We've taken an order for a single remote-controlled tracked droid, brick-built on the construction-set system that the customer collects. Just the one this year, and no series after it. It drives on two tracks, has a face and a jaw that takes a small thing held out to it, and carries an antenna that turns and makes a sound. He has the handset: infrared at 38 kHz, four channels, two functions on each. Everything must fit his set: 8 mm hole pitch, 4.8 mm pins, cross axles and studs. It runs on 7.4 V.

It lives in a display case, 150 mm wide, 150 mm deep and 300 mm high inside, and comes out to drive on indoor floors. I want at least 0.2 m/s, an hour of driving per charge, and a 1 in 12 ramp without falling over. The face must look up at least as steeply as to someone sitting 2 m away with eyes 0.3 m above its own. The jaw opens 60 degrees, closes with 0.25 N m, holds 20 g and keeps hold when the power goes. One button must cut everything, and it charges without being taken apart. Keep it under 700 g, and let him pick it up by its sides.

Bought parts and outside work should stay under 1,500 euros. If a piece breaks, we should have another within a month, without hunting for discontinued set pieces. We have the usual model shop: benches, lathe, small mill, drill press, spray booth, soldering. Outside we can get sheet work, machining, casting, moulding, circuit boards and every common kind of printing.

**Design reasoning**

**What the brief comes down to**

Four motors are needed: two for the tracks, one for the jaw, one for the antenna. With two functions per channel, that makes two infrared receivers. The face must look up atan(0.3/2) = 8.5°. I plan for 630 g, a weight of 6.2 N. The tight points are the case's floor area and the balance of a tall body on short tracks.

**Leaning back without falling over**

The whole body sits on one 8 mm grid, and the grid leans. The rear axle lies some modules behind and one above the front axle, so level tracks tip the body back. My estimate puts the centre of mass 33 mm back and 91 mm up from the front axle in that grid.

| Rear axle, modules back : up | Looks up | Centre of mass against rear axle |
| --- | --- | --- |
| 5 : 1 | 11.3° | over 9 mm behind, tips back |
| 6 : 1 | 9.5° | 1 mm ahead |
| 7 : 1 | 8.1°, too little | 11 mm ahead |

6 : 1 is the only one that passes both, and barely. So weight goes forward. The cells lie about 26 mm ahead of the rear axle. Front panels are 2.8 mm thick, and the curved and flat back panels 0.9 mm. A flat back panel of 2.8 mm would add 6.6 g and use up 0.6 of the 1 mm.

Two trailing wheels stand 39 mm behind the rear sprockets and 0.5 mm off the floor. A sprocket sinks 12.53 × (1 − cos 15°) = 0.43 mm from bar to bar. The front gears do so half a link later, so the wheels dip by up to 0.43 × 88/49 = 0.8 mm and brush a flat floor once a link. On a start or a ramp the robot rocks back 0.7° and rests on them. They are hard nylon, so that they slip sideways in a turn.

**Fitting the drive between the tracks**

Motors lying across, in line with the axles, need 2 × 48 = 96 mm where 56 mm is free; the robot would be 176 mm wide. Standing upright, outputs down, they fit between the frame's uprights. A 12 to 20 bevel pair turns each sprocket axle.

- Torque: 0.088 × 1.67 × 0.95 = 0.14 N m per track at stall. The ramp asks 6.2/12 × 12.5/2 = 3 N mm.
- Speed: 320 rpm / 1.67 × 78 mm per turn = 0.25 m/s free. A 1 to 24 worm drive would give 0.017 m/s.
- Bearings: the sprocket overhangs two plain bearings 8 mm apart. If a track jams in reverse, the outer one takes about 40 N, or 1.5 MPa.

The battery box stands on end. Lying fore and aft, it would push the front out by 32 mm, to a depth of 168 mm.

**A jaw that holds without power**

| Drive | At the jaw | Power off |
| --- | --- | --- |
| One 12 to 20 pair | 0.14 N m at stall | can be pushed open |
| Two such pairs | below 0.244 N m at stall | can be pushed open |
| Screw actuator | 20 N × 19.2 mm = 0.38 N m | should hold, to be tested |

The screw actuator wins. Its 24 mm stroke on a 24 mm arm swings the jaw 60.6°. The lever is shortest with the jaw shut, 19.2 mm, so 0.25 N m takes 13 N. The actuator's clutch slips at 25 N, which protects everything behind it. At 4 mm/s the jaw takes 6 s.

The actuator swings as it works, so a universal joint stands between it and its gears. Its holders turn on stub axles, each in two beams side by side. Two silicone bands pull it down toward the frame.

The rod's axle runs through all four fingers, so the pivot carries no torque. Each finger is one piece, because the rod pulls along it and a pressed joint there could slip. If one finger took the whole 25 N, its eye would see about 4 MPa. The fixed lower jaw has four rubber pads.

**One robot, so no tooling**

| Way to make the shapes | Why it wins or loses |
| --- | --- |
| Moulding | a tool for each shape, for one robot |
| Milling | snap rooms behind the pin holes and curved panels need many set-ups |
| Filament printing | layers split at snap holes in pieces loaded in several directions |
| Stock set pieces | good for fasteners; beams and panels in given colours go out of stock |
| Nylon powder printing | no tools, no supports, and a broken piece is printed again |

| Pieces | Material | Process |
| --- | --- | --- |
| Beams, connectors, gears, wheels, jaw, nose, cases, power button's cap | PA12 | powder printed, tumbled, dyed |
| Panels, antenna ring | PA12 | powder printed, painted with holes masked |
| Receiver windows | infrared-passing resin | resin printed, standing on the skirt |
| Three circuit boards | FR4 | made and soldered |
| Pins, axles, tread links | acetal | bought |
| Bushes; jaw pads; hoses; bands | PC; TPE; PP; silicone | bought |
| Motors, actuator, universal joint, sound unit, cells | as sold | bought |

Printing scatters by more than these fits allow. Pin holes are therefore drilled to 4.9 mm. Cross holes are 0.06 mm tight on the axle's arms, the antenna ring's only 0.02 mm, and eased by hand where needed, and no working load may pull along such a fit. Studs that hold a plug have four small ribs that crush to size.

**Power and leads**

Two lithium-polymer cells give 7.4 V and 1,100 mAh. All drives at rated load take 0.9 A, so a charge lasts 1.1/0.9 = 1.2 h. Charging at 0.3 A takes about 4 h, through a socket in the front. A resettable fuse holds 1.1 A and trips by 2 A, the least rating of a four-pole plug or contact. The power button is to cut every drive. The three boards are only outlines in the model so far: fuse, charger and motor bridges are still to be drawn in.

A cap that ended just outside the battery box would lie 12 mm behind the front panels, in a 16 mm gap, and many fingers are wider. So a printed cap on the switch's stem reaches out between the panels. It stands 2.3 mm in front of them at its upper edge and 4.1 mm at its lower one, and its stroke is 2 mm. The panels lean forward, and their upper ends reach as far as the cap, so running into a wall doesn't press it home.

All four motors are fixed in the body, so no lead crosses a moving joint. The battery's two leads pass through an open slot above the box, then through the 8.2 mm between the track motors, and rise behind the lower jaw. The four-pole plugs are keyed by their contact bar.

**Building it and getting back in**

1. Build and test the receivers and battery box.
2. Build the left frame, a beam at a time.
3. Push on what spans the body: drive motors, battery, gripper, back and head.
4. Build the right frame onto those ends.
5. Hook on the bands, lay the leads in through the open chest and press on the plugs.
6. Add the lower jaw, nose, flanks, tracks, mast and ring.

The tracks can be reached from outside, the leads once flanks, nose and lower jaw are off. The battery box's screws are on its back, so new cells mean opening the body.

**Check against the brief**

| Target | Verdict |
| --- | --- |
| 150 × 150 × 300 mm | met: about 136 wide, 136 deep, 268 high |
| Under 700 g | 630 g planned, 70 g to spare; to be weighed |
| Set's grid, 7.4 V | drawn so: 8 mm pitch, 4.9 mm holes for 4.8 mm pins, 4.8 mm axles and studs, two cells in series; printed fits to be tried with set pieces |
| His handset | not yet met: the 38 kHz detector and four-way channel switch are there, but the receivers' program, which turns the handset's signals into motor commands, is still to be written, then tested |
| Looks up 8.5° | met: 9.5° |
| 0.2 m/s | 0.25 m/s free; to be tested under load |
| One hour | 1.2 h worked out; to be tested |
| 1 in 12 ramp | at steady speed it doesn't tip, as the centre of mass stays 31 mm ahead of the trailing wheels' axle; these wheels take about 22% of the weight, and the tracks need a friction of 0.11; to be tested |
| Jaw 60°, 0.25 N m, holds unpowered | torque met: 0.38 N m at its weakest point; 60.6° as drawn, but 0.3 mm less stroke would miss 60°, so the actuator is to be measured; the screw's hold without power needs a thread friction of about 0.14 and is to be tested |
| Holds 20 g | 0.2 N on rubber pads; to be tested |
| Turning antenna with sound | both run from one output; the 9 V micromotor and sound unit are to be tested on 7.4 V |
| One button cuts all | can be pressed: its cap stands at least 2.3 mm in front of the front panels, more than its stroke of 2 mm; that it cuts all isn't shown until the battery board's circuit is drawn |
| Charges in place | a plug up to 11 mm thick reaches the socket from the front; the charger itself awaits the same circuit |
| Lifted by its sides | 6.2 N, while one pin should hold 12 N; to be tested |
| Spare within a month | prints come from files; suppliers must confirm that the rest is current stock, above all the 9 V micromotor, sound unit, conducting plate and leads, or these must be replaced |
| 1,500 euros | not costed; served by no tooling, one material for nearly all prints, and bought fasteners and drives; quotes are needed before release |

Weak spots still open:
- The 1 mm balance margin is an estimate until the robot is weighed. Most starts will rock it onto the trailing wheels. If the margin proves smaller, more weight must go forward.
- Printed gear teeth see about 26 MPa at motor stall and will wear first. Repeated stalls on the bench must show whether they need wider teeth.
One that called for a change: the mast is only pressed in, so the robot must not be lifted by its antenna, yet a hand will reach for it there and the robot would drop. So the ring's neck is only 0.02 mm tight on the mast, not 0.06 mm, and is eased by hand until a spring balance draws the ring straight off at 1 N. The ring stands 80 mm behind the front axle and the centre of mass 47.5 mm, so an upright pull tips the robot forward only from 6.2 × 47.5/80 = 3.7 N. Whether the ring lets go under a slanting pull too, and stays on while driving, is to be tested. Fingers can also close on the 21 mm of bare mast below the ring; whether the mast then leaves the micromotor at less than 3.7 N is still to be tested; if not, its fit there must be eased too.

design.py (build123d, millimetres) builds the pieces and their assembly, and ends with product, the parts list, where each made piece names the folder of its shop programs. Its other words: bodies: what moves as one, the first standing still; joins: how the copies of a body hold; joints: a tree, each at 0 in the pose drawn; stops: copies that meet at the end of a range; loops: pins that close a linkage; couples: gears, screws, belts and cables; rolls: how it runs on the floor; springs: their two ends; cables: drawn only; order: each copy with the way it comes from, and how far; show: about six seconds of the product at work; along: threaded on before the wire is fixed; yearly: how many are made in a year; spec: the ratings, loads, sizes and flows of such a product; drives: what moves each axis; tools: tool points with their payload. Part 1 of 3:

FILE: design.py
"""A remote-controlled tracked droid, built once on the grid of a construction set. The set's fasteners, chain and motors are bought; the rest is printed."""

import math
from contextlib import contextmanager
from functools import cache

from build123d import *


# ---------------------------------------------------------------- the construction set's standard faces
M = 8.0                                   # one module: the pitch of holes and studs
BEAM_W, BEAM_T, THIN_T, TUBE_D = 7.4, 7.8, 3.9, 7.2
HOLE_D, CBORE_D, CBORE_H = 4.9, 6.2, 0.8
LEAD_IN = 0.3                             # the chamfer at the mouth of every pin hole and cross hole
SOCKET_L = BEAM_T - CBORE_H - LEAD_IN     # from a pin hole's face to the edge that a lip snaps behind
LIP_DEPTH = 1.6                           # of the room for a lip behind a blind pin hole
POCKET_W, POCKET_R, POCKET_H = 5.0, 3.6, 3.0
PIN_D, SMOOTH_D, PIN_BORE, PIN_SLIT = 4.88, 4.7, 2.9, 1.4
SLIT_L, SHORT_SLIT_L = 6.2, 5.4           # of a plain leg, and of one that shares its length with another slit; a leg snaps in at 9 N and out at 12, with 1% of strain
COLLAR_D, COLLAR_H = 6.0, 1.4
LIP_D, LIP_CREST, LIP_RAMP, LIP_ROOM = 5.25, 0.9, 35, 5.75    # the crest lies so far behind the leg's end; the lip's back slopes, so that a hand pulls it out
RIB_D, RIB_L = 4.98, 2.8                  # a friction pin's ribs
RIDGE_D, RIDGE_SLOT = 5.1, (1.8, 9.6)     # a long leg's middle detent, and from where to where it is slotted to give way
AXLE_D, AXLE_ARM, CROSS_ARM = 4.8, 1.82, 1.8    # the set's standard cross axle; its arms are 0.02 tight in a bought bush
GRIP_ARM = 1.76                           # and 0.06 tight in a printed cross hole
CROSS_D = AXLE_D                          # a cross hole grips the arms' flanks, not their tips
STUD_D, STUD_H, STUD_GRIP = 4.8, 1.7, 0.04
STUD_CORE, STUD_RIB, STUD_RIBS_D = 4.4, 1.0, 4.96    # a printed stud that holds a plug has four crush ribs, which take up its scatter
PLATE_H, BRICK_H = 3.2, 9.6
PLAY = 0.1                                # a face stands this far inside its cell of the grid
WALL, RUN = 1.2, 0.2                      # RUN: the play of a running fit
SCREW_D, SCREW_PILOT, SCREW_CLEAR, SCREW_HEAD, POST_D = 2.2, 1.7, 2.4, 4.2, 4.4    # tapping screw ST2.2
BOARD_T = 1.6

# ---------------------------------------------------------------- tracks; places are modules back and up from the idler's axle
SPROCKET_AT = (6, 1)
TAIL_AT, ROLLER_AT = (11, 1), (3, 1)      # the trailing wheel, and the roller under the top run
INNER, OUTER, TRACK_X = 3, 4, 6           # modules from the middle: the two layers of a side frame, and the track
UPRIGHTS = (3, 4, 8)                      # modules back
LEAN = math.degrees(math.atan2(SPROCKET_AT[1], SPROCKET_AT[0]))
TRACK_SPAN = M * math.hypot(*SPROCKET_AT)
SPROCKET_TEETH, LINKS, TOOTH_W = 24, 27, 3.7
LINK_PITCH = 2 * TRACK_SPAN / (LINKS - SPROCKET_TEETH / 2)
CHAIN_R = LINK_PITCH / 2 / math.sin(math.radians(360 / SPROCKET_TEETH))
TREAD_W, TREAD_UNDER, TREAD_T, CLEAT_H = 20.0, 1.2, 1.1, 0.5
LINK_BAR = 2.0                            # it seats on the flanks of a tooth gap at a radius of 12.49, and the chain lies at 12.53
LINK_EYE, LINK_GAP, CHEEK_T, CHEEK_PLAY, CLAW_T = 3.7, 4.2, 0.9, 0.1, 2.2
LINK_BORE, CLAW_X = LINK_BAR + RUN, LINK_PITCH - RUN / 4    # pulled taut, the loop is 1.4 longer than its way round the gears
LINK_THROAT, LINK_MOUTH = 1.75, 2.4       # the way into a claw, which strains 1.5% as a bar snaps in
AXLE_HEIGHT = CHAIN_R + TREAD_UNDER + TREAD_T + CLEAT_H
ROLLER_R = 6.6
# The centre of mass lies 1 ahead of the sprockets, so it stands flat on its tracks. Two hard wheels catch it on a sudden start, and slip sideways in a turn.
TAIL_LIFT, TAIL_W = 0.5, 5.0              # the lift is just more than the gears sink from bar to bar
TAIL_R = AXLE_HEIGHT - TAIL_LIFT + M * (TAIL_AT[1] * math.cos(math.radians(LEAN)) - TAIL_AT[0] * math.sin(math.radians(LEAN)))
PINION_TEETH, WHEEL_TEETH = 12, 20        # the bevel pairs and the gripper's pair, module 1

# ---------------------------------------------------------------- medium motor
MOTOR_W, MOTOR_L, MOTOR_SOCKET, MOTOR_LEAD = 23.8, 48.0, 9.0, (0, -9.0)
LEAD_SLOT, LEAD_STOP = (6.0, 1.8), (7.0, 2.6, 2.0)    # a flat lead's way out, and the band that is crimped on behind it

# ---------------------------------------------------------------- receiver and battery box
RX_W, RX_SEAM, RX_SHELF, RX_TOP, RX_SILL, EYE_W, EYE_TOP = 31.8, 8.0, 24.0, 36.0, 30.0, 17.0, 38.0
RX_BOARD, RX_SCREWS, RX_OUTLETS = 28.4, [(-11.2, -2.4), (11.2, -2.4)], [(-M, -M), (M, -M)]
RX_SWITCH, RX_SLIDER_Z, RX_THROW, RX_LEAD = (0, 11.4), 26.0, 2.4, (0, -8.6)
LEVER, STEM_W, RX_DETECTOR, EYE_OPENING, BARB = 2.5, 4.4, (0, 5.5), (16.0, 13.0), (0.3, 6.0)
PLUG_H, SOUND_H, LEAD_T = 2 * PLATE_H, 4 * PLATE_H, 1.4
# An outlet is two studs and, on the lead's side, a bar of four poles (plus, C1, C2, minus along X) that keys the plug.
CONTACT_BAR, POLE_PITCH, RX_PLUG_TURN = (10.4, 3.6), 2.4, 180
BOX_W, BOX_L, BOX_SEAM, BOX_TOP, BOX_FLOOR = 31.8, 63.8, 25.6, 32.0, 3.2
BOX_LUGS = [(x, y, -M / 2) for x in (-M, M) for y in (-3.5 * M, -2.5 * M)]                       # pin holes on its back
BOX_BUTTON, BOX_LAMP, BOX_OUTLET = (-2, -16), (-2, -23.5), (0, 16)
BUTTON_H, BUTTON_STEM, BUTTON_STROKE, BUTTON_END = 4.5, 2.5, 2.0, 49.2                           # the cap ends in front of the aprons by more than its stroke
BOX_JACK = (0, 2)                         # so that a charger's plug of 11 passes between the apron's sleeve and the plugs
BOX_DIAL, DIAL_D, DIAL_FLANGE, DIAL_PROUD = (5.5, -16), 7.4, 8.6, 3.4                            # an axle reaches it between the aprons
BOX_BOARD, BOX_BOARD_Z, BOARD_TAB = (27.6, 50.8), 23.0, (-4.0, 30.0)                             # the tab's free corner
BOX_SCREWS, BOX_BOARD_SCREWS = [(0, -28.1), (-M, 28.1)], [(-10, -21), (10, 11)]
CELLS, CELL_SWELL, GUARD_T = (27.0, 48.0, 15.0), 1.5, 1.0
CELL_SOCKET, CELL_PITCH, SOCKET_SIZE, CELL_PLUG_H = (8.6, 27.6), 2.5, (10.0, 3.8, 6.0), 8.1      # JST EH, under the board's tab
VOLTS = 7.4

# ---------------------------------------------------------------- gripper and antenna
JAW_AT, EYE_AT, SWING_AT = (3, 12), (0, 12), (6, 20)    # the jaw's pivot, the rod's eye, the universal joint's centre
REACH, FINGER_ARM = M * math.dist(EYE_AT, SWING_AT), M * math.dist(EYE_AT, JAW_AT)
STROKE, LEAD, ROD_D = 24.0, 1.25, 6.0
KNUCKLE, FINGER_L, FINGER_DROP = (8.2, 10.0), 15.0, 10.0    # an outer finger's tip: wide by high, its length from the rod's eye, its angle
JAW_HOLES, JAW_DROP = 10, 12.0            # the lower jaw's beams, and the angle by which their ends turn down
CHIN_L, CHIN_DROP = 5.5, 45.0
TOOTH_T, TOOTH_POINT = 4.8, 1.2           # a link of the lower jaw: its thickness, and how much longer one end is
YOKE_L, EAR_W, EAR_IN, SPIDER_PIN = 12.0, 3.2, 2.3, 1.5
EAR_RAMP, SPIDER_REACH = 0.7, 3.05
HOLDER_KEYS = ((0, 1), (4, 0))            # the cells of an actuator holder that grip an axle
TRUNNION, NOSE_END = 4 * M, 51.0          # along the actuator, from the universal joint's centre
BAND_AT, BAND_D, WAIST_R = (4, 14), 1.5, 3.35
MAST_AT, MAST_TURN = (3, 5), 38.0
RING_R, RING_BACK_R, RING_FRONT, RING_BACK, RING_NECK, RING_WALL = 16.0, 12.6, 8.0, 10.5, 21.0, 1.5
NECK_BLEND, NECK_GRIP = 2.0, 6.0
MICRO_D, MICRO_L, MICRO_FLAT = 14.6, 15.4, 6.4

# ---------------------------------------------------------------- panels: X runs from base to tip, Y away from the straight edge, Z outward
FRONT_SKIN, SKIN, BACK_SKIN, BOSS_D = 2.8, 1.5, 0.9, 7.7    # thick in front and thin behind, which keeps the weight over the tracks
# A skin is an arc: the y and z of its crest, its radius, and its rise along X.
FLANK_SKIN = (4, 8.4, 80)
FLANK_RISE = 0.03
FLANK_RAIL = (M + 0.2, 6 * M, -1.6)       # of the lower flank: from, to, underside
LOWER_FLANK_OUTLINE = [(0.1, 0.1), (0.1, 39.9), (16, 39.9), (18, 37), (69, 27), (78, 13), (88, 4), (88, 0.1)]
UPPER_FLANK_OUTLINE = [(0.1, 0.1), (0.1, 39.9), (16, 39.9), (27, 37), (36, 24), (55.8, 7), (55.8, 2.5), (50, 0.1)]
APRON_SKIN, APRON_OUTLINE = (4, 8.4, 46, 0), [(0.1, 0.1), (0.1, 23.9), (15, 23.9), (46, 18.5), (56, 3.5), (54, 0.1)]
SHOULDER_SKIN, SHOULDER_OUTLINE = (3, 15.9, 30, 0), [(0.1, 0.1), (0.1, 23.9), (16, 23.9), (27, 19), (39.9, 3), (39.9, 0.1)]
CROWN_SKIN, CROWN_OUTLINE = (0, 6.8, 26, 0), [(0.1, 0.1), (0.1, 15.9), (12, 15.9), (32, 12), (39.9, 3), (39.9, 0.1)]
CROWN_AXLES, CROWN_AXLE_Z = (1.5 * M, 3.5 * M), 3.2    # they carry the lime beam, whose top is the highest line of the crown
BRIM_SKIN, BRIM_OUTLINE = (3, 9.5, 400, 0), [(1, 0.3), (1, 14), (20, 19), (41.5, 21.5), (41.5, 0.3)]
PANEL_ROWS, CURVE_R = 11, 12.0
FLANK_HOLES = ((-1, 16), (4, 20))         # the upper flank panel's two pins
APRON_FOOT, APRON_STAY, APRON_LUG_Z = (0, 2), (3, 6), -M

# ---------------------------------------------------------------- face; places in mm are across, back and up in the body's grid
HOSE_D, HOSE_RIB = 7.0, 1.6
TEMPLE, TEMPLE_TILT = Vector(6, 4, 23) * M, 30.0          # the eye that a face hose starts from, and how far it looks down
TEMPLE_WAY = Vector(0, -1, 0).rotate(Axis.X, TEMPLE_TILT)
NOSE_AT = Vector(0, -2, 19) * M                           # where the lines of the two struts meet; the nose's own sizes count from there
NOSE_HALF, NOSE_FRONT, NOSE_BACK, NOSE_TOP, NOSE_UNDER = 10.0, -7.0, 9.7, 5.0, -6.0
NOSTRIL_D, NOSTRIL_Z, NOSTRIL_DEPTH, HOSE_AT = 8.6, -1.0, 4.0, (6.0, -2.0)
STRUT_MOUTH, STRUT_END, STUD_OFFSET = 13.0, 5.0, 6.0      # the struts fall at 45 degrees; a stud stands beside each one's foot
WEDGE_HALF, WEDGE_AXLE_Z, WEDGE_LIP, WEDGE_UNDER, WEDGE_SET_BACK = 9.0, -13.6, -15.0, -17.6, 5.0
CHEEK = NOSE_AT + (NOSE_HALF + M / 2, *HOSE_AT)           # where it ends
# A hose's way: a straight cuff at each end, and between them one curve, given by the corners of its control polygon.
FACE_HOSE = [*[TEMPLE + TEMPLE_WAY * M * k for k in (0.5, 1.5, 6.5)], *[CHEEK + (M * k, 0, 0) for k in (3.4, 1, 0)]]
HIP_HOSE = [(48, 12, 48), (48, 20, 48), (48, 34, 48), (48, 46, 40), (48, 60, 40), (48, 68, 40)]

BASE = (Align.CENTER, Align.CENTER, Align.MIN)
CUT = Mode.SUBTRACT


# ================================================================ features that many pieces share
def cross(d=CROSS_D, arm=CROSS_ARM):
    """The section of an axle, or of the hole that grips it."""
    with BuildSketch() as section:
        Rectangle(d + 1, arm)
        Rectangle(arm, d + 1)
        Circle(d / 2, mode=Mode.INTERSECT)
    return section.sketch


def turned(outline, axis=Axis.Z):
    """An outline revolved: points (r, z) about Z, or (x, r) about X."""
    with BuildPart() as body:
        with BuildSketch(Plane.XZ if axis == Axis.Z else Plane.XY):
            Polygon(*outline, align=None)
        revolve(axis=axis)
    return body.part


def prism(section, z0, z1):
    with BuildPart() as body:
        extrude(Plane.XY.offset(min(z0, z1)) * section, abs(z1 - z0), dir=(0, 0, 1))
    return body.part


def block(x, y, w, l, z0, z1, r=0.0):
    """A block about (x, y), w by l."""
    with BuildSketch() as section:
        with Locations((x, y)):
            RectangleRounded(w, l, r) if r else Rectangle(w, l)
    return prism(section.sketch, z0, z1)


def post(x, y, d, z0, z1):
    """A round boss or hole about (x, y)."""
    return Pos(x, y) * turned([(0, z0), (d / 2, z0), (d / 2, z1), (0, z1)])


def tube(start, way, length, d=TUBE_D):
    """A round body from a point along a way, with a chamfer at its far end."""
    return Plane(start, z_dir=way) * turned([(0, 0), (d / 2, 0), (d / 2, length - LEAD_IN), (d / 2 - LEAD_IN, length), (0, length)])


def hole_mouth(face, way):
    """The outline of a pin hole from its face inward: the counterbore and the lead-in."""
    r, floor = HOLE_D / 2, face + way * CBORE_H
    return [(0, face), (CBORE_D / 2, face), (CBORE_D / 2, floor), (r + LEAD_IN, floor), (r, floor + way * LEAD_IN)]


@cache
def pin_hole(length=BEAM_T):
    """The room of a standard pin hole along Z, counterbored at both ends."""
    return turned([*hole_mouth(length / 2, -1), *hole_mouth(-length / 2, 1)[::-1]])


@cache
def pin_socket(lip_room=0.0):
    """A pin hole from a face at the origin along Z; the pin's lip snaps out behind its far end, in the open or in a room of that depth."""
    end = [(HOLE_D / 2, SOCKET_L), (LIP_ROOM / 2, SOCKET_L), (LIP_ROOM / 2, SOCKET_L + lip_room)] if lip_room else [(HOLE_D / 2, SOCKET_L + 0.2)]
    return turned([(0, -1), (CBORE_D / 2, -1), *hole_mouth(0, 1)[2:], *end, (0, end[-1][1])])


@cache
def cross_socket(depth, slot=GRIP_ARM):
    """A cross hole from a face at the origin along Z. Its mouth flares on tips and flanks, and turns an axle that comes 7 degrees off into line."""
    flare, arm, r = min(depth / 4, 1), slot / 2, CROSS_D / 2
    with BuildPart() as room:
        for plane in (Plane.XZ, Plane.YZ):
            with BuildSketch(plane):
                Polygon((-arm - LEAD_IN, 0), (arm + LEAD_IN, 0), (arm, flare), (arm, depth), (-arm, depth), (-arm, flare), align=None)
            extrude(amount=M, both=True)
        add(turned([(0, 0), (r + LEAD_IN / 2, 0), (r, flare), (r, depth), (0, depth)]), mode=Mode.INTERSECT)
    return room.part


@cache
def cross_hole(length=BEAM_T, slot=GRIP_ARM):
    """A cross hole along Z through a piece of that thickness."""
    with BuildPart() as room:
        with Locations((0, 0, -length / 2)):
            add(cross_socket(length / 2, slot))
        mirror(about=Plane.XY)
    return room.part


@cache
def eye():
    """The round boss of one pin or cross hole, along Z."""
    return post(0, 0, BEAM_W, -BEAM_T / 2, BEAM_T / 2)


def grid_points(nx, ny):
    return [(M * (i - (nx - 1) / 2), M * (j - (ny - 1) / 2)) for i in range(nx) for j in range(ny)]


def studs(points, z):
    with BuildPart() as field:
        with Locations(*[(x, y, z) for x, y in points]):
            Cylinder(STUD_D / 2, STUD_H, align=BASE)
    return field.part


def ribbed_studs(points, z):
    """Each rib ends in a cone that leads the plug on."""
    r = STUD_RIB / 2
    with BuildPart() as field:
        with Locations(*[(x, y, z) for x, y in points]):
            Cylinder(STUD_CORE / 2, STUD_H, align=BASE)
            with PolarLocations(STUD_RIBS_D / 2 - r, 4, 45):
                add(turned([(0, 0), (r, 0), (r, STUD_H - r), (r - LEAD_IN, STUD_H), (0, STUD_H)]))
    return field.part


def stud_sockets(points, z=0.0):
    """The rooms that grip studs, in a face at z that looks down."""
    with BuildPart() as field:
        with Locations(*[(x, y, z) for x, y in points]):
            Cylinder((STUD_D - STUD_GRIP) / 2, STUD_H + 0.2, align=BASE)
    return field.part


# ================================================================ beams
def beam_cells(length, foot=1, heel=1):
    return [(i, 0) for i in range(length)] + [(0, j) for j in range(1 - heel, foot) if j]


@cache
def beam_pocket():
    """The hourglass that lightens a beam between two holes."""
    with BuildSketch() as section:
        Rectangle(M / 2, POCKET_W)
        with GridLocations(M, 0, 2, 1):
            Circle(POCKET_R, mode=CUT)
    return prism(section.sketch, BEAM_T / 2 - CBORE_H, BEAM_T / 2 - POCKET_H)


@cache
def make_beam(length, foot=1, heel=1, thick=BEAM_T, keyed=()):
    """A beam along X with its first hole on the origin. With a foot along Y it is an L, with a heel too a T. The keyed cells have cross holes."""
    gaps = [Pos(M * (i + 0.5), 0) for i in range(length - 1)] + [Pos(0, M * (j + 0.5)) * Rot(Z=90) for j in range(1 - heel, foot - 1)]
    with BuildPart() as beam:
        with BuildSketch():
            SlotCenterPoint((M * (length - 1) / 2, 0), (0, 0), BEAM_W)
        extrude(amount=thick / 2)
        if foot > 1:
            with BuildSketch():
                SlotCenterPoint((0, M * (foot - heel) / 2), (0, M * (foot - 1)), BEAM_W)
            extrude(amount=thick / 2)
        with Locations(*gaps):
            add(block(0, 0, M - 3.2, POCKET_W + 0.2, thick / 2, thick / 2 - CBORE_H), mode=CUT)
            if thick == BEAM_T:
                add(beam_pocket(), mode=CUT)
        with Locations(*[(M * i, M * j) for i, j in beam_cells(length, foot, heel) if (i, j) not in keyed]):
            add(pin_hole(thick), mode=CUT)
        if keyed:
            with Locations(*[(M * i, M * j) for i, j in keyed]):
                add(cross_hole(), mode=CUT)
        mirror(about=Plane.XY)
    return beam.part


@cache
def make_crank():
    """A thin link of two cross holes."""
    with BuildPart() as crank:
        with BuildSketch():
            SlotCenterPoint((M / 2, 0), (0, 0), BEAM_W)
        extrude(amount=THIN_T / 2, both=True)
        with Locations((0, 0), (M, 0)):
            add(cross_hole(THIN_T), mode=CUT)
    return crank.part


@cache
def make_jaw_pad():
    """A rubber link of two cross holes."""
    with BuildPart() as pad:
        with BuildSketch():
            SlotCenterPoint((M / 2, 0), (0, 0), BEAM_W)
            with Locations((M / 2, BEAM_W / 2 + 1), (M / 2, -BEAM_W / 2 - 1)):
                Circle(2, mode=CUT)
        extrude(amount=BEAM_T / 2, both=True)
        with Locations((0, 0), (M, 0)):
            add(cross_hole(slot=CROSS_ARM), mode=CUT)
    return pad.part


@cache
def make_jaw_link():
    """A tooth of the lower jaw: two cross holes, and a longer end behind the first."""
    with BuildPart() as link:
        with BuildSketch():
            SlotCenterPoint(((M - TOOTH_POINT) / 2, 0), (M, 0), BEAM_W)
        extrude(amount=TOOTH_T / 2, both=True)
        chamfer(link.edges().filter_by(Plane.XY), LEAD_IN)
        with Locations((0, 0), (M, 0)):
            add(cross_hole(TOOTH_T), mode=CUT)
    return link.part


JAW_TIP = Vector(-M, 0).rotate(Axis.Z, JAW_DROP)


@cache
def make_jaw_beam():
    """A beam whose first hole is turned down, with a round chin under it."""
    chin = Vector(-1, 0).rotate(Axis.Z, CHIN_DROP)
    with BuildPart() as beam:
        with BuildSketch():
            SlotCenterPoint(JAW_TIP / 2, JAW_TIP, BEAM_W)
        extrude(amount=BEAM_T / 2, both=True)
        add(make_beam(JAW_HOLES))
        add(tube(JAW_TIP, chin, CHIN_L, BEAM_W - 0.4))
        with Locations(Plane(JAW_TIP + chin * CHIN_L, (0, 0, 1), -chin)):
            add(cross_socket(1.5), mode=CUT)
        with Locations((0, 0), JAW_TIP):
            add(pin_hole(), mode=CUT)
    return beam.part


@cache
def make_hose_beam():
    """Thirteen holes. The first and the last lie in round ends and are turned about the beam, so that the face hoses leave them downward."""
    with BuildPart() as beam:
        add(make_beam(11))
        for x, way in ((-M, 1), (11 * M, -1)):
            add(tube((x, 0, 0), (way, 0, 0), M / 2 + 1, BEAM_W - 1.4))
            add(tube((x + way * M / 2, 0, 0), (-way, 0, 0), M + LEAD_IN, M))
            with Locations(Pos(x, 0, 0) * Rot(X=TEMPLE_TILT)):
                add(pin_hole(), mode=CUT)
                add([post(0, 0, CBORE_D, side * BEAM_T / 2, side * M) for side in (1, -1)], mode=CUT)
        with Locations((0, 0), (10 * M, 0)):
            add(pin_hole(), mode=CUT)
    return beam.part


# ================================================================ pins and axles
def pin_slit(length, slit):
    """The room between a leg's two halves, back from its tip."""
    return Solid.make_box(slit, PIN_SLIT, M, Plane((length - slit, -PIN_SLIT / 2, -M / 2)))


def pin_lips(length, across):
    """Two beads near the end of that length, with a lead-in before them and a ramp behind. They stand out to both sides of the slit only,
    so that they pass a hole when it closes."""
    r, crest, sunk = PIN_D / 2, length - LIP_CREST, 0.35
    foot = crest - sunk / math.tan(math.radians(LIP_RAMP))
    with BuildPart() as lips:
        with GridLocations(0, across - PIN_D, 1, 2):
            add(turned([(foot, 0), (foot, r - sunk), (crest, r), (crest + 0.1, r), (length - PLAY, r - sunk), (length - PLAY, 0)], Axis.X))
    return lips.part


def pin_leg(length, d=PIN_D, slit=SLIT_L):
    """The springy end of a pin, from its collar on the origin along X: hollow and slit. A friction pin has two ribs beside its collar."""
    end = length - PLAY
    with BuildPart() as leg:
        add(turned([(0, 0), (0, COLLAR_D / 2), (COLLAR_H / 2, COLLAR_D / 2), (COLLAR_H / 2, d / 2), (length - LIP_CREST, d / 2), (end, PIN_D / 2 - 0.15), (end, 0)], Axis.X))
        add(pin_lips(length, LIP_D))
        if length > M:
            add(pin_lips(M, RIDGE_D))
            with Locations((sum(RIDGE_SLOT) / 2, 0, 0)):
                Box(RIDGE_SLOT[1] - RIDGE_SLOT[0], PIN_SLIT, M, mode=CUT)
        if d == PIN_D and length >= M:
            with GridLocations(0, RIB_D - 1, 1, 2):
                add(turned([(COLLAR_H / 4, 0), (COLLAR_H / 4, 0.5), (RIB_L - 0.5, 0.5), (RIB_L, 0.35), (RIB_L, 0)], Axis.X))
        add(turned([(0, 0), (0, PIN_BORE / 2), (end, PIN_BORE / 2), (end, 0)], Axis.X), mode=CUT)
        add(pin_slit(length, slit if length == M else SHORT_SLIT_L), mode=CUT)
    return leg.part


@cache
def make_pin(back=1.0, front=1.0, d=PIN_D):
    """A pin along X with its collar on the origin; its legs are so many modules long. A half leg's slit runs on through the collar."""
    with BuildPart() as pin:
        add(pin_leg(front * M, d, SHORT_SLIT_L if back < 1 else SLIT_L))
        if back < 1:
            add(pin_slit(back * M, SHORT_SLIT_L), rotation=(0, 0, 180), mode=CUT)
        add(pin_leg(back * M, d), rotation=(0, 0, 180))
    return pin.part


def axle_bar(start, end, tips=(True, True)):
    """A length of axle along X; a free tip is bevelled to lead in."""
    r, (a, b) = AXLE_D / 2, [0.5 * tip for tip in tips]
    outline = [(start, 0), (start, r - a), (start + 0.5, r), (end - 0.5, r), (end, r - b), (end, 0)]
    with BuildPart() as bar:
        with BuildSketch(Plane.YZ.offset(start)):
            add(cross(AXLE_D + 1, AXLE_ARM))
        extrude(amount=end - start)
        add(turned(outline, Axis.X), mode=Mode.INTERSECT)
    return bar.part


@cache
def make_axle(length):
    with BuildPart() as axle:
        add(axle_bar(2 * PLAY, length * M - 2 * PLAY))
    return axle.part


@cache
def make_stud_axle(length):
    """An axle along X with a flange and a hollow stud behind the origin."""
    with BuildPart() as axle:
        add(turned([(PLAY, 0), (PLAY, 3.4), (-0.9, 3.4), (-0.9, STUD_D / 2), (-0.9 - STUD_H, STUD_D / 2), (-0.9 - STUD_H, 1.4), (-0.9, 1.4), (-0.9, 0)], Axis.X))
        add(axle_bar(PLAY, length * M - 2 * PLAY, (False, True)))
    return axle.part


@cache
def make_axle_pin():
    """An axle along +X, a pin's leg along -X."""
    with BuildPart() as pin:
        add(pin_leg(M), rotation=(0, 0, 180))
        add(turned([(-COLLAR_H / 2, 0), (-COLLAR_H / 2, COLLAR_D / 2), (PLAY, COLLAR_D / 2), (PLAY, 0)], Axis.X))
        add(axle_bar(PLAY, M - 2 * PLAY, (False, True)))
    return pin.part


@cache
def make_bush_pin():
    """A long leg along +X with a bush for a head."""
    with BuildPart() as pin:
        add(pin_leg(2 * M))
        with Locations(Pos(-BEAM_T / 2, 0, 0) * Rot(Y=90)):
            add(spool(BEAM_T))
            with Locations((0, 0, -BEAM_T / 2)):
                add(cross_socket(BEAM_T - 1, CROSS_ARM), mode=CUT)
    return pin.part


# ================================================================ bushes and connectors
def spool(length):
    """Two flanges and a waist, along Z."""
    r, h, flange = BEAM_W / 2, length / 2, min(1.1, length / 5)
    half = [(WAIST_R, h - flange - 0.3), (r, h - flange), (r, h), (0, h)]
    return turned([*half, *[(x, -z) for x, z in half[::-1]]])


@cache
def make_bush(length=BEAM_T):
    with BuildPart() as bush:
        add(spool(length))
        add(cross_hole(length, CROSS_ARM), mode=CUT)
    return bush.part


@cache
def make_spacer():
    """One pin hole."""
    with BuildPart() as spacer:
        add(eye())
        add(pin_hole(), mode=CUT)
    return spacer.part


@cache
def make_axle_sleeve():
    r, h = TUBE_D / 2, M - PLAY
    half = [(r, h - 0.3), (r - 0.3, h), (0, h)]
    with BuildPart() as sleeve:
        add(turned([*half, *[(x, -z) for x, z in half[::-1]]]))
        add(cross_hole(2 * h), mode=CUT)
    return sleeve.part


@cache
def make_pin_sleeve():
    """A tube along Z for two pins, whose lips snap into the window in its middle."""
    with BuildPart() as sleeve:
        Cylinder(BEAM_T / 2, 2 * (M - PLAY))
        with Locations(Pos(0, 0, PLAY - M), Pos(0, 0, M - PLAY) * Rot(X=180)):
            add(pin_socket(), mode=CUT)
        Box(LIP_D + 0.1, M + 1, 2 * (M - PLAY - SOCKET_L), mode=CUT)
    return sleeve.part


@cache
def make_connector(sockets, hole):
    """An eye along Z with a "pin" or a "cross" hole, and one or two axle sockets along X."""
    end = 1.5 * M - PLAY
    with BuildPart() as connector:
        add(eye())
        for turn in (0, 180)[:sockets]:
            add(turned([(1, 0), (1, TUBE_D / 2 - 0.3), (M / 2, TUBE_D / 2), (end - 0.3, TUBE_D / 2), (end, TUBE_D / 2 - 0.3), (end, 0)], Axis.X), rotation=(0, 0, turn))
            with Locations(Rot(Z=turn) * Pos(end, 0, 0) * Rot(Y=-90)):
                add(cross_socket(end - M / 2), mode=CUT)
        add(pin_hole() if hole == "pin" else cross_hole(), mode=CUT)
    return connector.part


def finger_arm():
    """From the eye on the rod's axle back along -X to the pivot's eye. The actuator pulls along it, so it is one piece in the shape of two connectors"""
    r, seam = TUBE_D / 2, PLAY - FINGER_ARM / 2
    half = [(-1, 0), (-1, r - LEAD_IN), (-M / 2, r), (seam + LEAD_IN, r), (seam, r - LEAD_IN)]
    with BuildPart() as arm:
        add(turned([*half, *[(-FINGER_ARM - x, y) for x, y in half[::-1]]], Axis.X))
        with Locations((0, 0), (-FINGER_ARM, 0)):
            add(eye())
            add(cross_hole(), mode=CUT)
    return arm.part


@cache
def make_inner_finger():
    """An arm that ends in an open axle socket."""
    with BuildPart() as finger:
        add(finger_arm())
        add(make_connector(1, "cross"))
    return finger.part


@cache
def make_outer_finger():
    """An arm that ends in a thick knuckle, which turns down toward +Y."""
    wide, high = KNUCKLE
    along = Plane((0, 0, 0), (0, 0, 1), Vector(1, 0).rotate(Axis.Z, FINGER_DROP))
    with BuildPart() as finger:
        for run, w, h in ((0, TUBE_D - 0.6, TUBE_D - 0.4), (FINGER_L / 2, wide, high), (FINGER_L - 1, wide, high), (FINGER_L, wide - 1.2, high - 1.2)):
            with BuildSketch(along.offset(run)):
                SlotOverall(h, w, rotation=90)
        loft(ruled=True)
        add(finger_arm())
        add(cross_hole(), mode=CUT)
        with Locations(along.location * Pos(0, 0, FINGER_L) * Rot(X=180)):
            add(cross_socket(M - 1), mode=CUT)
    return finger.part


@cache
def make_cross_block(holes):
    """A row of holes along X: each "p" a pin hole along Z, each "c" a cross hole along Y."""
    length = M * (len(holes) - 1)
    with BuildPart() as body:
        with BuildSketch():
            with Locations((length / 2, 0)):
                Rectangle(length, BEAM_W - 0.8)
        extrude(amount=BEAM_W / 2 - 0.4, both=True)
        for k, hole in enumerate(holes):
            with Locations(Pos(k * M, 0, 0) * Rot(X=90 * (hole == "c"))):
                if hole == "p":
                    add(eye())
                    add(pin_hole(), mode=CUT)
                else:
                    Cylinder(BEAM_W / 2, BEAM_T)
                    add(cross_hole(), mode=CUT)
    return body.part


@cache
def make_plate():
    """A plate of 2 x 2 studs."""
    with BuildPart() as plate:
        add(block(0, 0, 2 * (M - PLAY), 2 * (M - PLAY), 0, PLATE_H))
        add(studs(grid_points(2, 2), PLATE_H))
        add(stud_sockets(grid_points(2, 2)), mode=CUT)
        add(post(0, 0, 4.4, 0, STUD_H + 0.2), mode=CUT)
    return plate.part


@cache
def make_holed_brick(length):
    """A brick one stud wide along X, with pin holes along Y between its studs, half a module under its top."""
    with BuildPart() as brick:
        add(block(0, 0, length * M - 2 * PLAY, BEAM_T, 0, BRICK_H))
        add(studs(grid_points(length, 1), BRICK_H))
        add(stud_sockets(grid_points(length, 1)), mode=CUT)
        for x, _ in grid_points(length, 1):
            outer = math.copysign(0.7, x) if abs(x) > M * (length / 2 - 1) else 0
            add(block(x + outer, 0, 1 + 2 * abs(outer), 3.6, STUD_H, BRICK_H - WALL), mode=CUT)
        with Locations(*[Pos(x, 0, BRICK_H - M / 2) * Rot(X=90) for x, _ in grid_points(length - 1, 1)]):
            add(pin_hole(), mode=CUT)
    return brick.part


# ================================================================ gears
def tooth_half(teeth, module, r, backlash):
    """Half the angle that an involute tooth of 20 degrees fills at radius r."""
    pitch_r, pressure = module * teeth / 2, math.radians(20)
    here = math.acos(min(1, pitch_r * math.cos(pressure) / r))
    return (math.pi * module - backlash) / (4 * pitch_r) + math.tan(pressure) - pressure - math.tan(here) + here


def gear_outline(teeth, module=1.0, backlash=0.3, addendum=0.9, dedendum=1.25):
    """Involute teeth, the first on +X; each flank is an arc through three of its points."""
    pitch_r = module * teeth / 2
    root, tip = pitch_r - dedendum * module, pitch_r + addendum * module
    start = max(root, pitch_r * math.cos(math.radians(20)))
    radii = (start, (start + tip) / 2, tip)

    def at(tooth, r, side):
        angle = 2 * math.pi * tooth / teeth + side * tooth_half(teeth, module, r, backlash)
        return r * math.cos(angle), r * math.sin(angle)

    edges = []
    for k in range(teeth):
        floor = [at(k, root, 1), at(k + 1, root, -1)] if root < start else []
        corners = [at(k, start, 1), *floor, at(k + 1, start, -1)]
        edges += [Edge.make_three_point_arc(*[at(k, r, -1) for r in radii]), Edge.make_line(at(k, tip, -1), at(k, tip, 1)),
                  Edge.make_three_point_arc(*[at(k, r, 1) for r in radii[::-1]]), *map(Edge.make_line, corners, corners[1:])]
    return Face(Wire(edges))


@cache
def make_sprocket():
    """The spur gear of 24 teeth."""
    with BuildPart() as gear:
        extrude(gear_outline(SPROCKET_TEETH, addendum=1), TOOTH_W / 2, both=True)
        add(eye())
        with PolarLocations(7.2, 4, 45):
            Cylinder(HOLE_D / 2, TOOTH_W, mode=CUT)
        with PolarLocations(7.8, 4):
            Cylinder(1.6, TOOTH_W, mode=CUT)
        add(cross_hole(), mode=CUT)
    return gear.part


@cache
def make_double_bevel(teeth):
    """A spur gear whose teeth are bevelled on both faces."""
    tip, root, h = teeth / 2 + 1, teeth / 2 - 1.3, BEAM_T / 2
    with BuildPart() as gear:
        extrude(gear_outline(teeth), h, both=True)
        add(turned([(0, -h), (root - 0.4, -h), (tip, -1.5), (tip, 1.5), (root - 0.4, h), (0, h)]), mode=Mode.INTERSECT)
        if teeth > PINION_TEETH:
            for side in (1, -1):
                add(turned([(BEAM_W / 2, side * h), (BEAM_W / 2 + 0.1, side), (root - 1.5, side), (root - 1.4, side * h)]), mode=CUT)
        add(cross_hole(), mode=CUT)
    return gear.part


@cache
def make_bevel(teeth, mate):
    """A straight bevel gear of module 1 below its apex, which is the origin; a tooth lies on +X."""
    cone, slant = math.atan2(teeth, mate), math.hypot(teeth, mate) / 2
    virtual = teeth / math.cos(cone)
    front, back = 2 - mate / 2 + 0.2 * (teeth < mate), -mate / 2 - 1.9

    def on_flank(height, side):
        r = teeth / 2 + height * math.cos(cone)
        angle = side * (math.pi / teeth - tooth_half(virtual, 1, virtual / 2 + height, 0.35) / math.cos(cone))
        depth = mate / 2 - height * math.sin(cone)
        return Vector(r * math.cos(angle), r * math.sin(angle), -depth) / depth

    def gap(depth):
        left, right = [[on_flank(height, side) * depth for height in (-1.25, 0, 1.3)] for side in (1, -1)]
        return Wire([Edge.make_three_point_arc(*left), Edge.make_line(left[2], right[2]), Edge.make_three_point_arc(*right[::-1]), Edge.make_line(right[0], left[0])])

    tip_r, tip_z = teeth / 2 + 0.9 * math.cos(cone), 0.9 * math.sin(cone) - mate / 2
    with BuildPart() as gear:
        add(turned([(0, back), (tip_r, back), (tip_r, tip_z), (tip_r * front / tip_z, front), (0, front)]))
        with PolarLocations(0, teeth, 180 / teeth):
            add(Solid.make_loft([gap(slant / 4), gap(0.5 - back)], ruled=True), mode=CUT)
        with Locations((0, 0, (front + back) / 2)):
            add(cross_hole(front - back), mode=CUT)
    return gear.part


# ================================================================ track and wheels
@cache
def make_tread_link():
    """Its bar lies on the Y axis; the ends of the next link's bar snap into its two claws, a pitch along X. The tread is on top."""
    inner, r = LINK_GAP / 2, LINK_EYE / 2
    outer = inner + CHEEK_T + CHEEK_PLAY
    waist = LINK_PITCH - LINK_EYE - 0.5
    with BuildPart() as link:
        with BuildSketch(Plane.XY.offset(TREAD_UNDER)):
            with Locations((LINK_PITCH / 2, 0)):
                Rectangle(LINK_PITCH - 0.7, TREAD_W)
                Rectangle(LINK_PITCH, 2 * (outer + CLAW_T + 1), mode=CUT)
                Rectangle(waist, TREAD_W)
        extrude(amount=TREAD_T)
        with Locations((LINK_PITCH / 2, 0, TREAD_UNDER + TREAD_T)):
            Box(1.4, TREAD_W, CLEAT_H, align=BASE)
        for side in (1, -1):
            for y, centre, thick in ((inner, 0, CHEEK_T), (outer, CLAW_X, CLAW_T)):
                with BuildSketch(Plane.XZ.offset(-side * y)):
                    with Locations((centre, 0)):
                        Circle(r)
                    with Locations(((centre + LINK_PITCH / 2) / 2, 0)):
                        Rectangle(abs(centre - LINK_PITCH / 2), LINK_EYE)
                extrude(amount=-side * thick)
            with Locations((LINK_PITCH / 2, side * (inner + outer + CHEEK_T) / 2, -r)):
                Box(waist - 1, outer + CHEEK_T - inner, r + TREAD_UNDER, align=BASE)
        Cylinder(LINK_BAR / 2, 2 * (outer + CLAW_T), rotation=(90, 0, 0))
        with Locations((CLAW_X, 0, 0)):
            Cylinder(LINK_BORE / 2, TREAD_W, rotation=(90, 0, 0), mode=CUT)
        lip = math.sqrt(LINK_BORE**2 - LINK_THROAT**2) / 2
        with BuildSketch(Plane.XZ):
            with Locations((CLAW_X, 0)):
                Polygon((0, 0), (LINK_THROAT / 2, lip), (LINK_MOUTH / 2, r), (-LINK_MOUTH / 2, r), (-LINK_THROAT / 2, lip), align=None)
        extrude(amount=outer + CLAW_T, both=True, mode=CUT)
    return link.part


@cache
def make_wheel(r, width):
    """A hub, a web and a smooth crowned rim, along Z"""
    h, rim, crown = width / 2, r - 1.5, 0.3
    with BuildPart() as wheel:
        with BuildSketch(Plane.XZ):
            with BuildLine():
                tread = ThreePointArc((r - crown, -h), (r, 0), (r - crown, h))
                half = [(rim, h), (rim, 0.7), (BEAM_W / 2 - 0.2, 0.7)]
                Polyline(tread @ 1, *half, *[(x, -z) for x, z in half[::-1]], tread @ 0)
            make_face()
        revolve(axis=Axis.Z)
        add(eye())
        add(pin_hole(), mode=CUT)
    return wheel.part


# ================================================================ medium motor: the output face is z = 0, the case lies below
@cache
def make_motor_case():
    """Round over the top, square at the foot, with four pin holes round the output."""
    with BuildPart() as case:
        with BuildSketch(Plane.XY.offset(-MOTOR_L)) as section:
            Rectangle(MOTOR_W, MOTOR_W)
            fillet(section.vertices().group_by(Axis.Y)[-1], MOTOR_W / 2 - 1.5)
            fillet(section.vertices().group_by(Axis.Y)[0], 2.5)
        extrude(amount=MOTOR_L - PLAY)
        add(post(0, 0, BEAM_W + RUN, -MOTOR_SOCKET - PLAY, 0), mode=CUT)
        with Locations(Pos(0, 0, -PLAY) * Rot(X=180)):
            with PolarLocations(M, 4):
                add(pin_socket(LIP_DEPTH), mode=CUT)
        add(block(*MOTOR_LEAD, *LEAD_SLOT, -MOTOR_L, 2 - MOTOR_L), mode=CUT)
    return case.part


@cache
def make_motor_output():
    with BuildPart() as output:
        add(post(0, 0, BEAM_W, -MOTOR_SOCKET, -PLAY))
        with Locations(Pos(0, 0, -PLAY) * Rot(X=180)):
            add(cross_socket(M - PLAY, CROSS_ARM), mode=CUT)
    return output.part


@cache
def make_screw(d, length):
    """A pan-head tapping screw."""
    head, high = 0.95 * d, 0.82 * d
    with BuildPart() as screw:
        add(turned([(0, -length), (0.2, -length), (d / 2, 0.8 * d - length), (d / 2, 0), (head, 0), (head, 0.47 * d), (0.65 * d, high), (0, high)]))
        with Locations((0, 0, high)):
            with PolarLocations(0, 2, 0, 180):
                Box(0.9 * d, 0.5, 0.9 * d, mode=CUT)
    return screw.part


@cache
def make_lead_stop():
    """Crimped on a flat lead inside the case, it takes a pull off the soldered ends"""
    with BuildPart() as band:
        Box(*LEAD_STOP, align=BASE)
        Box(4 * LEAD_T, LEAD_T, M, mode=CUT)
    return band.part


# ================================================================ infrared receiver: Z toward its window, Y toward its switch
@cache
def make_receiver_base():
    floor, edge = PLAY + WALL, RX_W / 2
    with BuildPart() as base:
        add(block(0, 0, RX_W, RX_W, RX_SEAM, PLAY))
        add(block(0, 0, RX_W - 2 * WALL, RX_W - 2 * WALL, RX_SEAM, floor), mode=CUT)
        for x in (-M, M):    # pin holes
            add(block(x, edge - (SOCKET_L + WALL / 2) / 2, BEAM_W, SOCKET_L - WALL / 2, floor, RX_SEAM))
            with Locations(Pos(x, edge, M / 2) * Rot(X=90)):
                add(pin_socket(LIP_DEPTH), mode=CUT)
        for x, y in RX_SCREWS:
            add(block(x + math.copysign(0.3, x), y, 7.4, 6.8, floor, RX_SEAM))
            add(post(x, y, SCREW_HEAD + 0.6, 0, RX_SEAM - 2), mode=CUT)
            add(post(x, y, SCREW_CLEAR, RX_SEAM, 0), mode=CUT)
        add(block(*RX_LEAD, *LEAD_SLOT, 0, floor), mode=CUT)
    return base.part


def receiver_room(wall):
    """The cover's outside, or with a wall its inside: a shelf, a sill, and a tower to each side of the window."""
    tower = (RX_W - EYE_W) / 2
    with BuildPart() as room:
        add(block(0, 0, RX_W - 2 * wall, RX_W - 2 * wall, RX_SEAM, RX_TOP - wall))
        add(block(0, -RX_W / 2 + wall, 2 * RX_W, RX_W, RX_TOP + 1, RX_SHELF - wall), mode=CUT)
        add(block(0, 0, RX_W - 2 * (tower - wall) + 0.2, 2 * RX_W, RX_TOP + 1, RX_SILL - wall), mode=CUT)
    return room.part


def outlet_at(centre, turn=0):
    """The middle of the contact bar under a plug that sits there, so turned."""
    return Pos(*centre) * Rot(Z=turn) * Pos(0, M / 2)


def contact_bar(z0, z1, play=0.0):
    with BuildPart() as bar:
        with BuildSketch(Plane.XY.offset(z0)):
            RectangleRounded(CONTACT_BAR[0] + 2 * play, CONTACT_BAR[1] + 2 * play, 0.6 + play)
        extrude(amount=z1 - z0)
    return bar.part


def outlet_opening(face):
    return contact_bar(face - 1.5 * WALL, face + WALL, RUN)


@cache
def make_receiver_cover():
    with BuildPart() as cover:
        add(receiver_room(0))
        add(receiver_room(WALL), mode=CUT)
        add(ribbed_studs([(x, y) for x, y in grid_points(4, 2) if y < 0], RX_SHELF))
        for x, y in RX_SCREWS:
            add(post(x, y, POST_D, RX_SHELF - WALL, RX_SEAM + BOARD_T))
            add(post(x, y, SCREW_PILOT, RX_SEAM + BOARD_T, RX_SEAM + 10), mode=CUT)
        with Locations(*[outlet_at(outlet, RX_PLUG_TURN) for outlet in RX_OUTLETS]):
            add(outlet_opening(RX_SHELF), mode=CUT)
        with Locations((0, RX_W / 4, RX_SILL)):
            Box(*EYE_OPENING, 3 * WALL, mode=CUT)
        with Locations((0, RX_W / 2, RX_SLIDER_Z)):
            Box(2 * RX_THROW + STEM_W, 4, 3.2, mode=CUT)
    return cover.part


def receiver_dome(w, l, top, foot):
    """A room under an arched roof, over the sill."""
    shoulder = top - 5 * w / EYE_W
    with BuildPart() as room:
        with BuildSketch(Plane.XZ.offset(-RX_W / 4)):
            with BuildLine():
                Polyline((0.1 - w / 2, shoulder), (-w / 2, foot), (w / 2, foot), (w / 2 - 0.1, shoulder))
                ThreePointArc((w / 2 - 0.1, shoulder), (0, top), (0.1 - w / 2, shoulder))
            make_face()
        extrude(amount=M, both=True)
        add(block(0, RX_W / 4, 2 * w, l, foot, top + 1), mode=Mode.INTERSECT)
    return room.part


@cache
def make_receiver_window():
    """A dark dome that lets infrared through. A barb on each side of its skirt snaps under the sill."""
    (w, l), ledge = EYE_OPENING, RX_SILL - WALL - PLAY
    half = [(w / 2 + BARB[0], ledge), (w / 2 + BARB[0], ledge - 0.2), (w / 2 - PLAY, ledge - 1)]
    with BuildPart() as window:
        add(receiver_dome(EYE_W - 2 * PLAY, RX_W / 2 - 0.5, EYE_TOP, RX_SILL))
        with Locations((0, RX_W / 4, ledge - 1)):
            Box(w - PLAY, l - PLAY, RX_SILL - ledge + 1, align=BASE)
        with BuildSketch(Plane.XZ.offset(-RX_W / 4)):
            Polygon(*half[::-1], *[(-x, z) for x, z in half], align=None)
        extrude(amount=BARB[1] / 2, both=True)
        add(receiver_dome(w - 2 * WALL, l - 2 * WALL, EYE_TOP - 1.4, ledge - 1), mode=CUT)
    return window.part


@cache
def make_channel_slider():
    """An orange knob on the receiver's wall, whose stem is pressed over the switch's lever."""
    x, y = RX_SWITCH
    with BuildPart() as slider:
        with Locations((x, RX_W / 2 + 1.1, RX_SLIDER_Z)):
            Box(6, 2.2, 5)
        with Locations((x, y - STEM_W / 2, RX_SLIDER_Z)):
            Box(STEM_W, RX_W / 2 + 1 - y + STEM_W / 2, 2.8, align=(Align.CENTER, Align.MIN, Align.CENTER))
        with Locations((x, y, RX_SLIDER_Z)):
            Box(LEVER - 0.04, LEVER - 0.04, 4, mode=CUT)
    return slider.part


@cache
def make_channel_switch():
    with BuildPart() as switch:
        with Locations((*RX_SWITCH, RX_SEAM + BOARD_T)):
            Box(13, 4, 4, align=BASE)
            with Locations((0, 0, 1)):
                Box(2 * RX_THROW + LEVER + PLAY, LEVER + PLAY, 3, align=BASE, mode=CUT)
    return switch.part


@cache
def make_channel_lever():
    with BuildPart() as lever:
        with Locations((*RX_SWITCH, RX_SEAM + BOARD_T + 1.05)):
            Box(LEVER, LEVER, RX_SLIDER_Z + 1.2 - RX_SEAM - BOARD_T, align=BASE)
    return lever.part


@cache
def make_detector():
    """It stands on a spacer, so that its lens lies inside the window."""
    with BuildPart() as detector:
        with Locations((*RX_DETECTOR, RX_SEAM + BOARD_T)):
            Box(7, 2.4, RX_SILL - RX_SEAM - BOARD_T, align=BASE)
        with Locations((*RX_DETECTOR, RX_SILL)):
            Box(6, 5, 2.8, align=BASE)
        with Locations((*RX_DETECTOR, RX_SILL + 2.8)):
            Sphere(2)
    return detector.part


def board_outline(w, l, tab=None):
    """Its corners; a tab runs on from the +Y edge, from its own corner to the +X edge."""
    end = [(w / 2, tab[1]), tab, (tab[0], l / 2)] if tab else [(w / 2, l / 2)]
    return [(-w / 2, -l / 2), (w / 2, -l / 2), *end, (-w / 2, l / 2)]


def bare_board(outline, screws):
    with BuildPart() as board:
        with BuildSketch():
            Polygon(*outline, align=None)
            with Locations(*screws):
                Circle(SCREW_CLEAR / 2, mode=CUT)
        extrude(amount=BOARD_T)
    return board.part


@cache
def make_receiver_board():
    return bare_board(board_outline(RX_BOARD, RX_BOARD), RX_SCREWS)


@cache
def make_contact_block(height):
    """A bar with four sprung poles in slots. It stands a stud's height proud of the face at that height, and enters a plug's underside."""
    with BuildPart() as contacts:
        add(contact_bar(0, height + STUD_H))
        with Locations((0, 0, height + STUD_H)):
            with GridLocations(POLE_PITCH, 0, 4, 1):
                Box(1, 2.4, 1, mode=CUT)
    return contacts.part


@cache
def make_plug():
    """A stackable plug; its lead leaves along +Y. On top it is an outlet, and its underside takes one: turned any other way, it stands on the bar and makes no contact."""
    pair = [(x, y) for x, y in grid_points(2, 2) if y < 0]
    with BuildPart() as plug:
        Box(2 * (M - PLAY), 2 * (M - PLAY), PLUG_H, align=BASE)
        add(studs(pair, PLUG_H))
        add(stud_sockets(pair), mode=CUT)
        with Locations(outlet_at((0, 0))):
            add(make_contact_block(PLUG_H))
            add(contact_bar(0, STUD_H, PLAY), mode=CUT)
    return plug.part


@cache
def make_flat_plug():
    """The two-pole plug of a 9 V lead. It may sit either way round, which only sets the way that the antenna turns."""
    with BuildPart() as plug:
        Box(2 * (M - PLAY), 2 * (M - PLAY), PLATE_H, align=BASE)
        add(studs(grid_points(2, 2), PLATE_H))
        add(stud_sockets(grid_points(2, 2)), mode=CUT)
    return plug.part


@cache
def make_conducting_plate():
    with BuildPart() as plate:
        Box(2 * (M - PLAY), 4 * M - 2 * PLAY, PLATE_H, align=BASE)
        add(studs(grid_points(2, 4), PLATE_H))
        add(stud_sockets(grid_points(2, 4)), mode=CUT)
    return plate.part


@cache
def make_sound_unit():
    with BuildPart() as unit:
        Box(2 * (M - PLAY), 2 * (M - PLAY), SOUND_H, align=BASE)
        add(stud_sockets(grid_points(2, 2)), mode=CUT)
        with Locations((0, 0, SOUND_H)):
            with GridLocations(0, 2.5, 1, 6):
                Box(14, 1.1, 1, mode=CUT)
            with GridLocations(2.9, 2.5, 5, 6):
                Box(2.4, 1.1, 4, mode=CUT)
    return unit.part

# ================================================================ battery box: Z toward its studs
@cache
def make_battery_case():
    with BuildPart() as case:
        add(block(0, 0, BOX_W, BOX_L, BOX_SEAM, 0))
        add(block(0, 0, BOX_W - 2 * WALL, BOX_L - 2 * WALL, BOX_SEAM, BOX_FLOOR), mode=CUT)
        for x, y, z in BOX_LUGS:
            add(block(x, y, BEAM_W, BEAM_T, z, 0))
            with Locations(Pos(x, y, z) * Rot(X=90)):
                add(eye())
                add(pin_hole(), mode=CUT)
        for x, y in BOX_SCREWS:
            add(block(x, y + math.copysign(0.3, y), 6.8, 5.6 + WALL, BOX_FLOOR, BOX_FLOOR + 2.2) & block(0, 0, BOX_W, BOX_L - WALL, BOX_SEAM, 0))
            add(post(x, y, SCREW_HEAD + 0.4, 0, BOX_FLOOR + 1), mode=CUT)
            add(post(x, y, SCREW_CLEAR, BOX_FLOOR + 3, 0), mode=CUT)
    return case.part


@cache
def make_battery_lid():
    roof, board = BOX_TOP - WALL, BOX_BOARD_Z + BOARD_T
    field = [(x, y) for x, y in grid_points(4, 8) if abs(y) > 3 * M or y > 0 and abs(x) > M]
    with BuildPart() as lid:
        add(block(0, 0, BOX_W, BOX_L, BOX_SEAM, BOX_TOP))
        add(block(0, 0, BOX_W - 2 * WALL, BOX_L - 2 * WALL, BOX_SEAM, roof), mode=CUT)
        add(studs(field, BOX_TOP))
        add(ribbed_studs([(BOX_OUTLET[0] + x, BOX_OUTLET[1] + y) for x, y in grid_points(2, 2) if y < 0], BOX_TOP))
        for points, foot in ((BOX_SCREWS, BOX_FLOOR + 2.2), (BOX_BOARD_SCREWS, board)):
            for x, y in points:
                add(post(x, y, POST_D, roof, foot))
                add(post(x, y, SCREW_PILOT, foot, min(foot + M, roof)), mode=CUT)
        for x, y in BOX_SCREWS:
            add(block(x, y + math.copysign(1.9, y), 2.4, 1.8, roof, BOX_SEAM))
        for centre, d in ((BOX_LAMP, 3.5), (BOX_DIAL, DIAL_D + 0.5), (BOX_JACK, 6.4)):
            add(post(*centre, d, roof - 0.1, BOX_TOP + 0.1), mode=CUT)
        with Locations((*BOX_BUTTON, BOX_TOP)):
            Box(5.4, 7.4, 3 * WALL, mode=CUT)
        with Locations(outlet_at(BOX_OUTLET)):
            add(outlet_opening(BOX_TOP), mode=CUT)
    return lid.part


@cache
def make_battery_board():
    return bare_board(board_outline(*BOX_BOARD, BOARD_TAB), BOX_BOARD_SCREWS)


@cache
def make_cells():
    with BuildPart() as pack:
        Box(*CELLS, align=BASE)
        fillet(pack.edges().filter_by(Axis.Y), 2)
    return pack.part


GUARD_W, GUARD_L, GUARD_H = BOX_W - 2 * (WALL + 0.35), CELLS[1] + 2 * (GUARD_T + 0.3), CELLS[2] + CELL_SWELL + GUARD_T


def guard_gaps():
    """The ways through the guard's legs for the screws' bosses and the pack's wires."""
    return [block(x, y, 13.4, 2 * M, 0, 7) for x, y in BOX_SCREWS]


@cache
def make_cell_guard():
    """A bridge over the cell pack. Its legs are the pack's end stops; its roof keeps the board's solder tails and screw heads off the pouch and leaves it room to swell.
    Four pegs reach up to the board, which holds it down"""
    with BuildPart() as guard:
        add(block(0, 0, GUARD_W, GUARD_L, 0, GUARD_H))
        add(block(0, 0, 2 * GUARD_W, GUARD_L - 2 * GUARD_T, 0, GUARD_H - GUARD_T), mode=CUT)
        add(guard_gaps(), mode=CUT)
        for x, y in grid_points(2, 2):
            add(post(2.8 * x, 4 * y, 1.6, GUARD_H, BOX_BOARD_Z - BOX_FLOOR - PLAY))
    return guard.part


def cell_plug_body(z0, z1, play=0.0):
    """Its rib, off the middle of one side, keys it."""
    w, l, _ = SOCKET_SIZE
    with BuildPart() as body:
        with BuildSketch(Plane.XY.offset(z0)):
            Rectangle(w - 1.2 + 2 * play, l - 1.2 + 2 * play)
            with Locations((CELL_PITCH / 2, l / 4)):
                Rectangle(1 + 2 * play, l / 2)
        extrude(amount=z1 - z0)
    return body.part


@cache
def make_cell_socket():
    with BuildPart() as socket:
        Box(*SOCKET_SIZE, align=BASE)
        add(cell_plug_body(1.6, SOCKET_SIZE[2], -0.02), mode=CUT)
    return socket.part


@cache
def make_cell_plug():
    with BuildPart() as plug:
        add(cell_plug_body(1.6, SOCKET_SIZE[2]))
        with Locations((0, 0, SOCKET_SIZE[2])):
            Box(*SOCKET_SIZE[:2], CELL_PLUG_H - SOCKET_SIZE[2], align=BASE)
    return plug.part


BOX_ROOM = BOX_TOP - BOX_BOARD_Z - BOARD_T    # from the board to the lid's face
UNDER_LID = BOX_ROOM - WALL - RUN


@cache
def make_power_button():
    """The switch and its stem."""
    with BuildPart() as button:
        Box(7, 7, BUTTON_H, align=BASE)
        Box(BUTTON_STEM, BUTTON_STEM, BUTTON_H + 7, align=BASE)
    return button.part


@cache
def make_button_cap():
    """Pressed over the switch's stem, it reaches out through the lid and between the aprons."""
    foot = BUTTON_H + BUTTON_STROKE + RUN
    with BuildPart() as cap:
        with BuildSketch(Plane.XY.offset(foot)):
            RectangleRounded(5, 7, 1.5)
        extrude(amount=BUTTON_END - BOX_BOARD_Z - BOARD_T - foot)
        with Locations((0, 0, foot)):
            Box(BUTTON_STEM - 0.04, BUTTON_STEM - 0.04, 5, align=BASE, mode=CUT)
    return cap.part


@cache
def make_lamp():
    with BuildPart() as lamp:
        Cylinder(1.9, UNDER_LID, align=BASE)
        Cylinder(1.5, BOX_ROOM + 1.4, align=BASE)
        fillet(lamp.edges().sort_by(Axis.Z)[-1], 1.3)
    return lamp.part


@cache
def make_charge_socket():
    with BuildPart() as socket:
        add(turned([(0, 0), (3, 0), (3, BOX_ROOM), (1.8, BOX_ROOM), (1.8, 0.5), (0.65, 0.5), (0.65, BOX_ROOM - 1), (0, BOX_ROOM - 1)]))
    return socket.part


@cache
def make_speed_pot():
    with BuildPart() as pot:
        Box(7, 7, 3.4, align=BASE)
        with Locations((0, 0, 1)):
            Cylinder(2.05, 3, align=BASE, mode=CUT)
    return pot.part


@cache
def make_pot_shaft():
    with BuildPart() as shaft:
        with Locations((0, 0, 1.05)):
            Cylinder(2, 2.4, align=BASE)
            Box(2.04, 3.04, 4.85, align=BASE)
    return shaft.part


@cache
def make_speed_dial():
    """A knob with the set's cross socket, on the potentiometer's flat shaft; its flange lies under the lid"""
    top = BOX_ROOM + DIAL_PROUD
    with BuildPart() as dial:
        add(turned([(0, 3.5), (2.9, 3.5), (3, UNDER_LID - 1), (DIAL_FLANGE / 2, UNDER_LID - 1), (DIAL_FLANGE / 2, UNDER_LID), (DIAL_D / 2, UNDER_LID), (DIAL_D / 2 - 0.05, top), (0, top)]))
        with Locations((0, 0, 3.5)):
            Box(2, 3, UNDER_LID - 3.5, align=BASE, mode=CUT)
        with Locations(Pos(0, 0, top) * Rot(X=180)):
            add(cross_socket(M / 2), mode=CUT)
    return dial.part
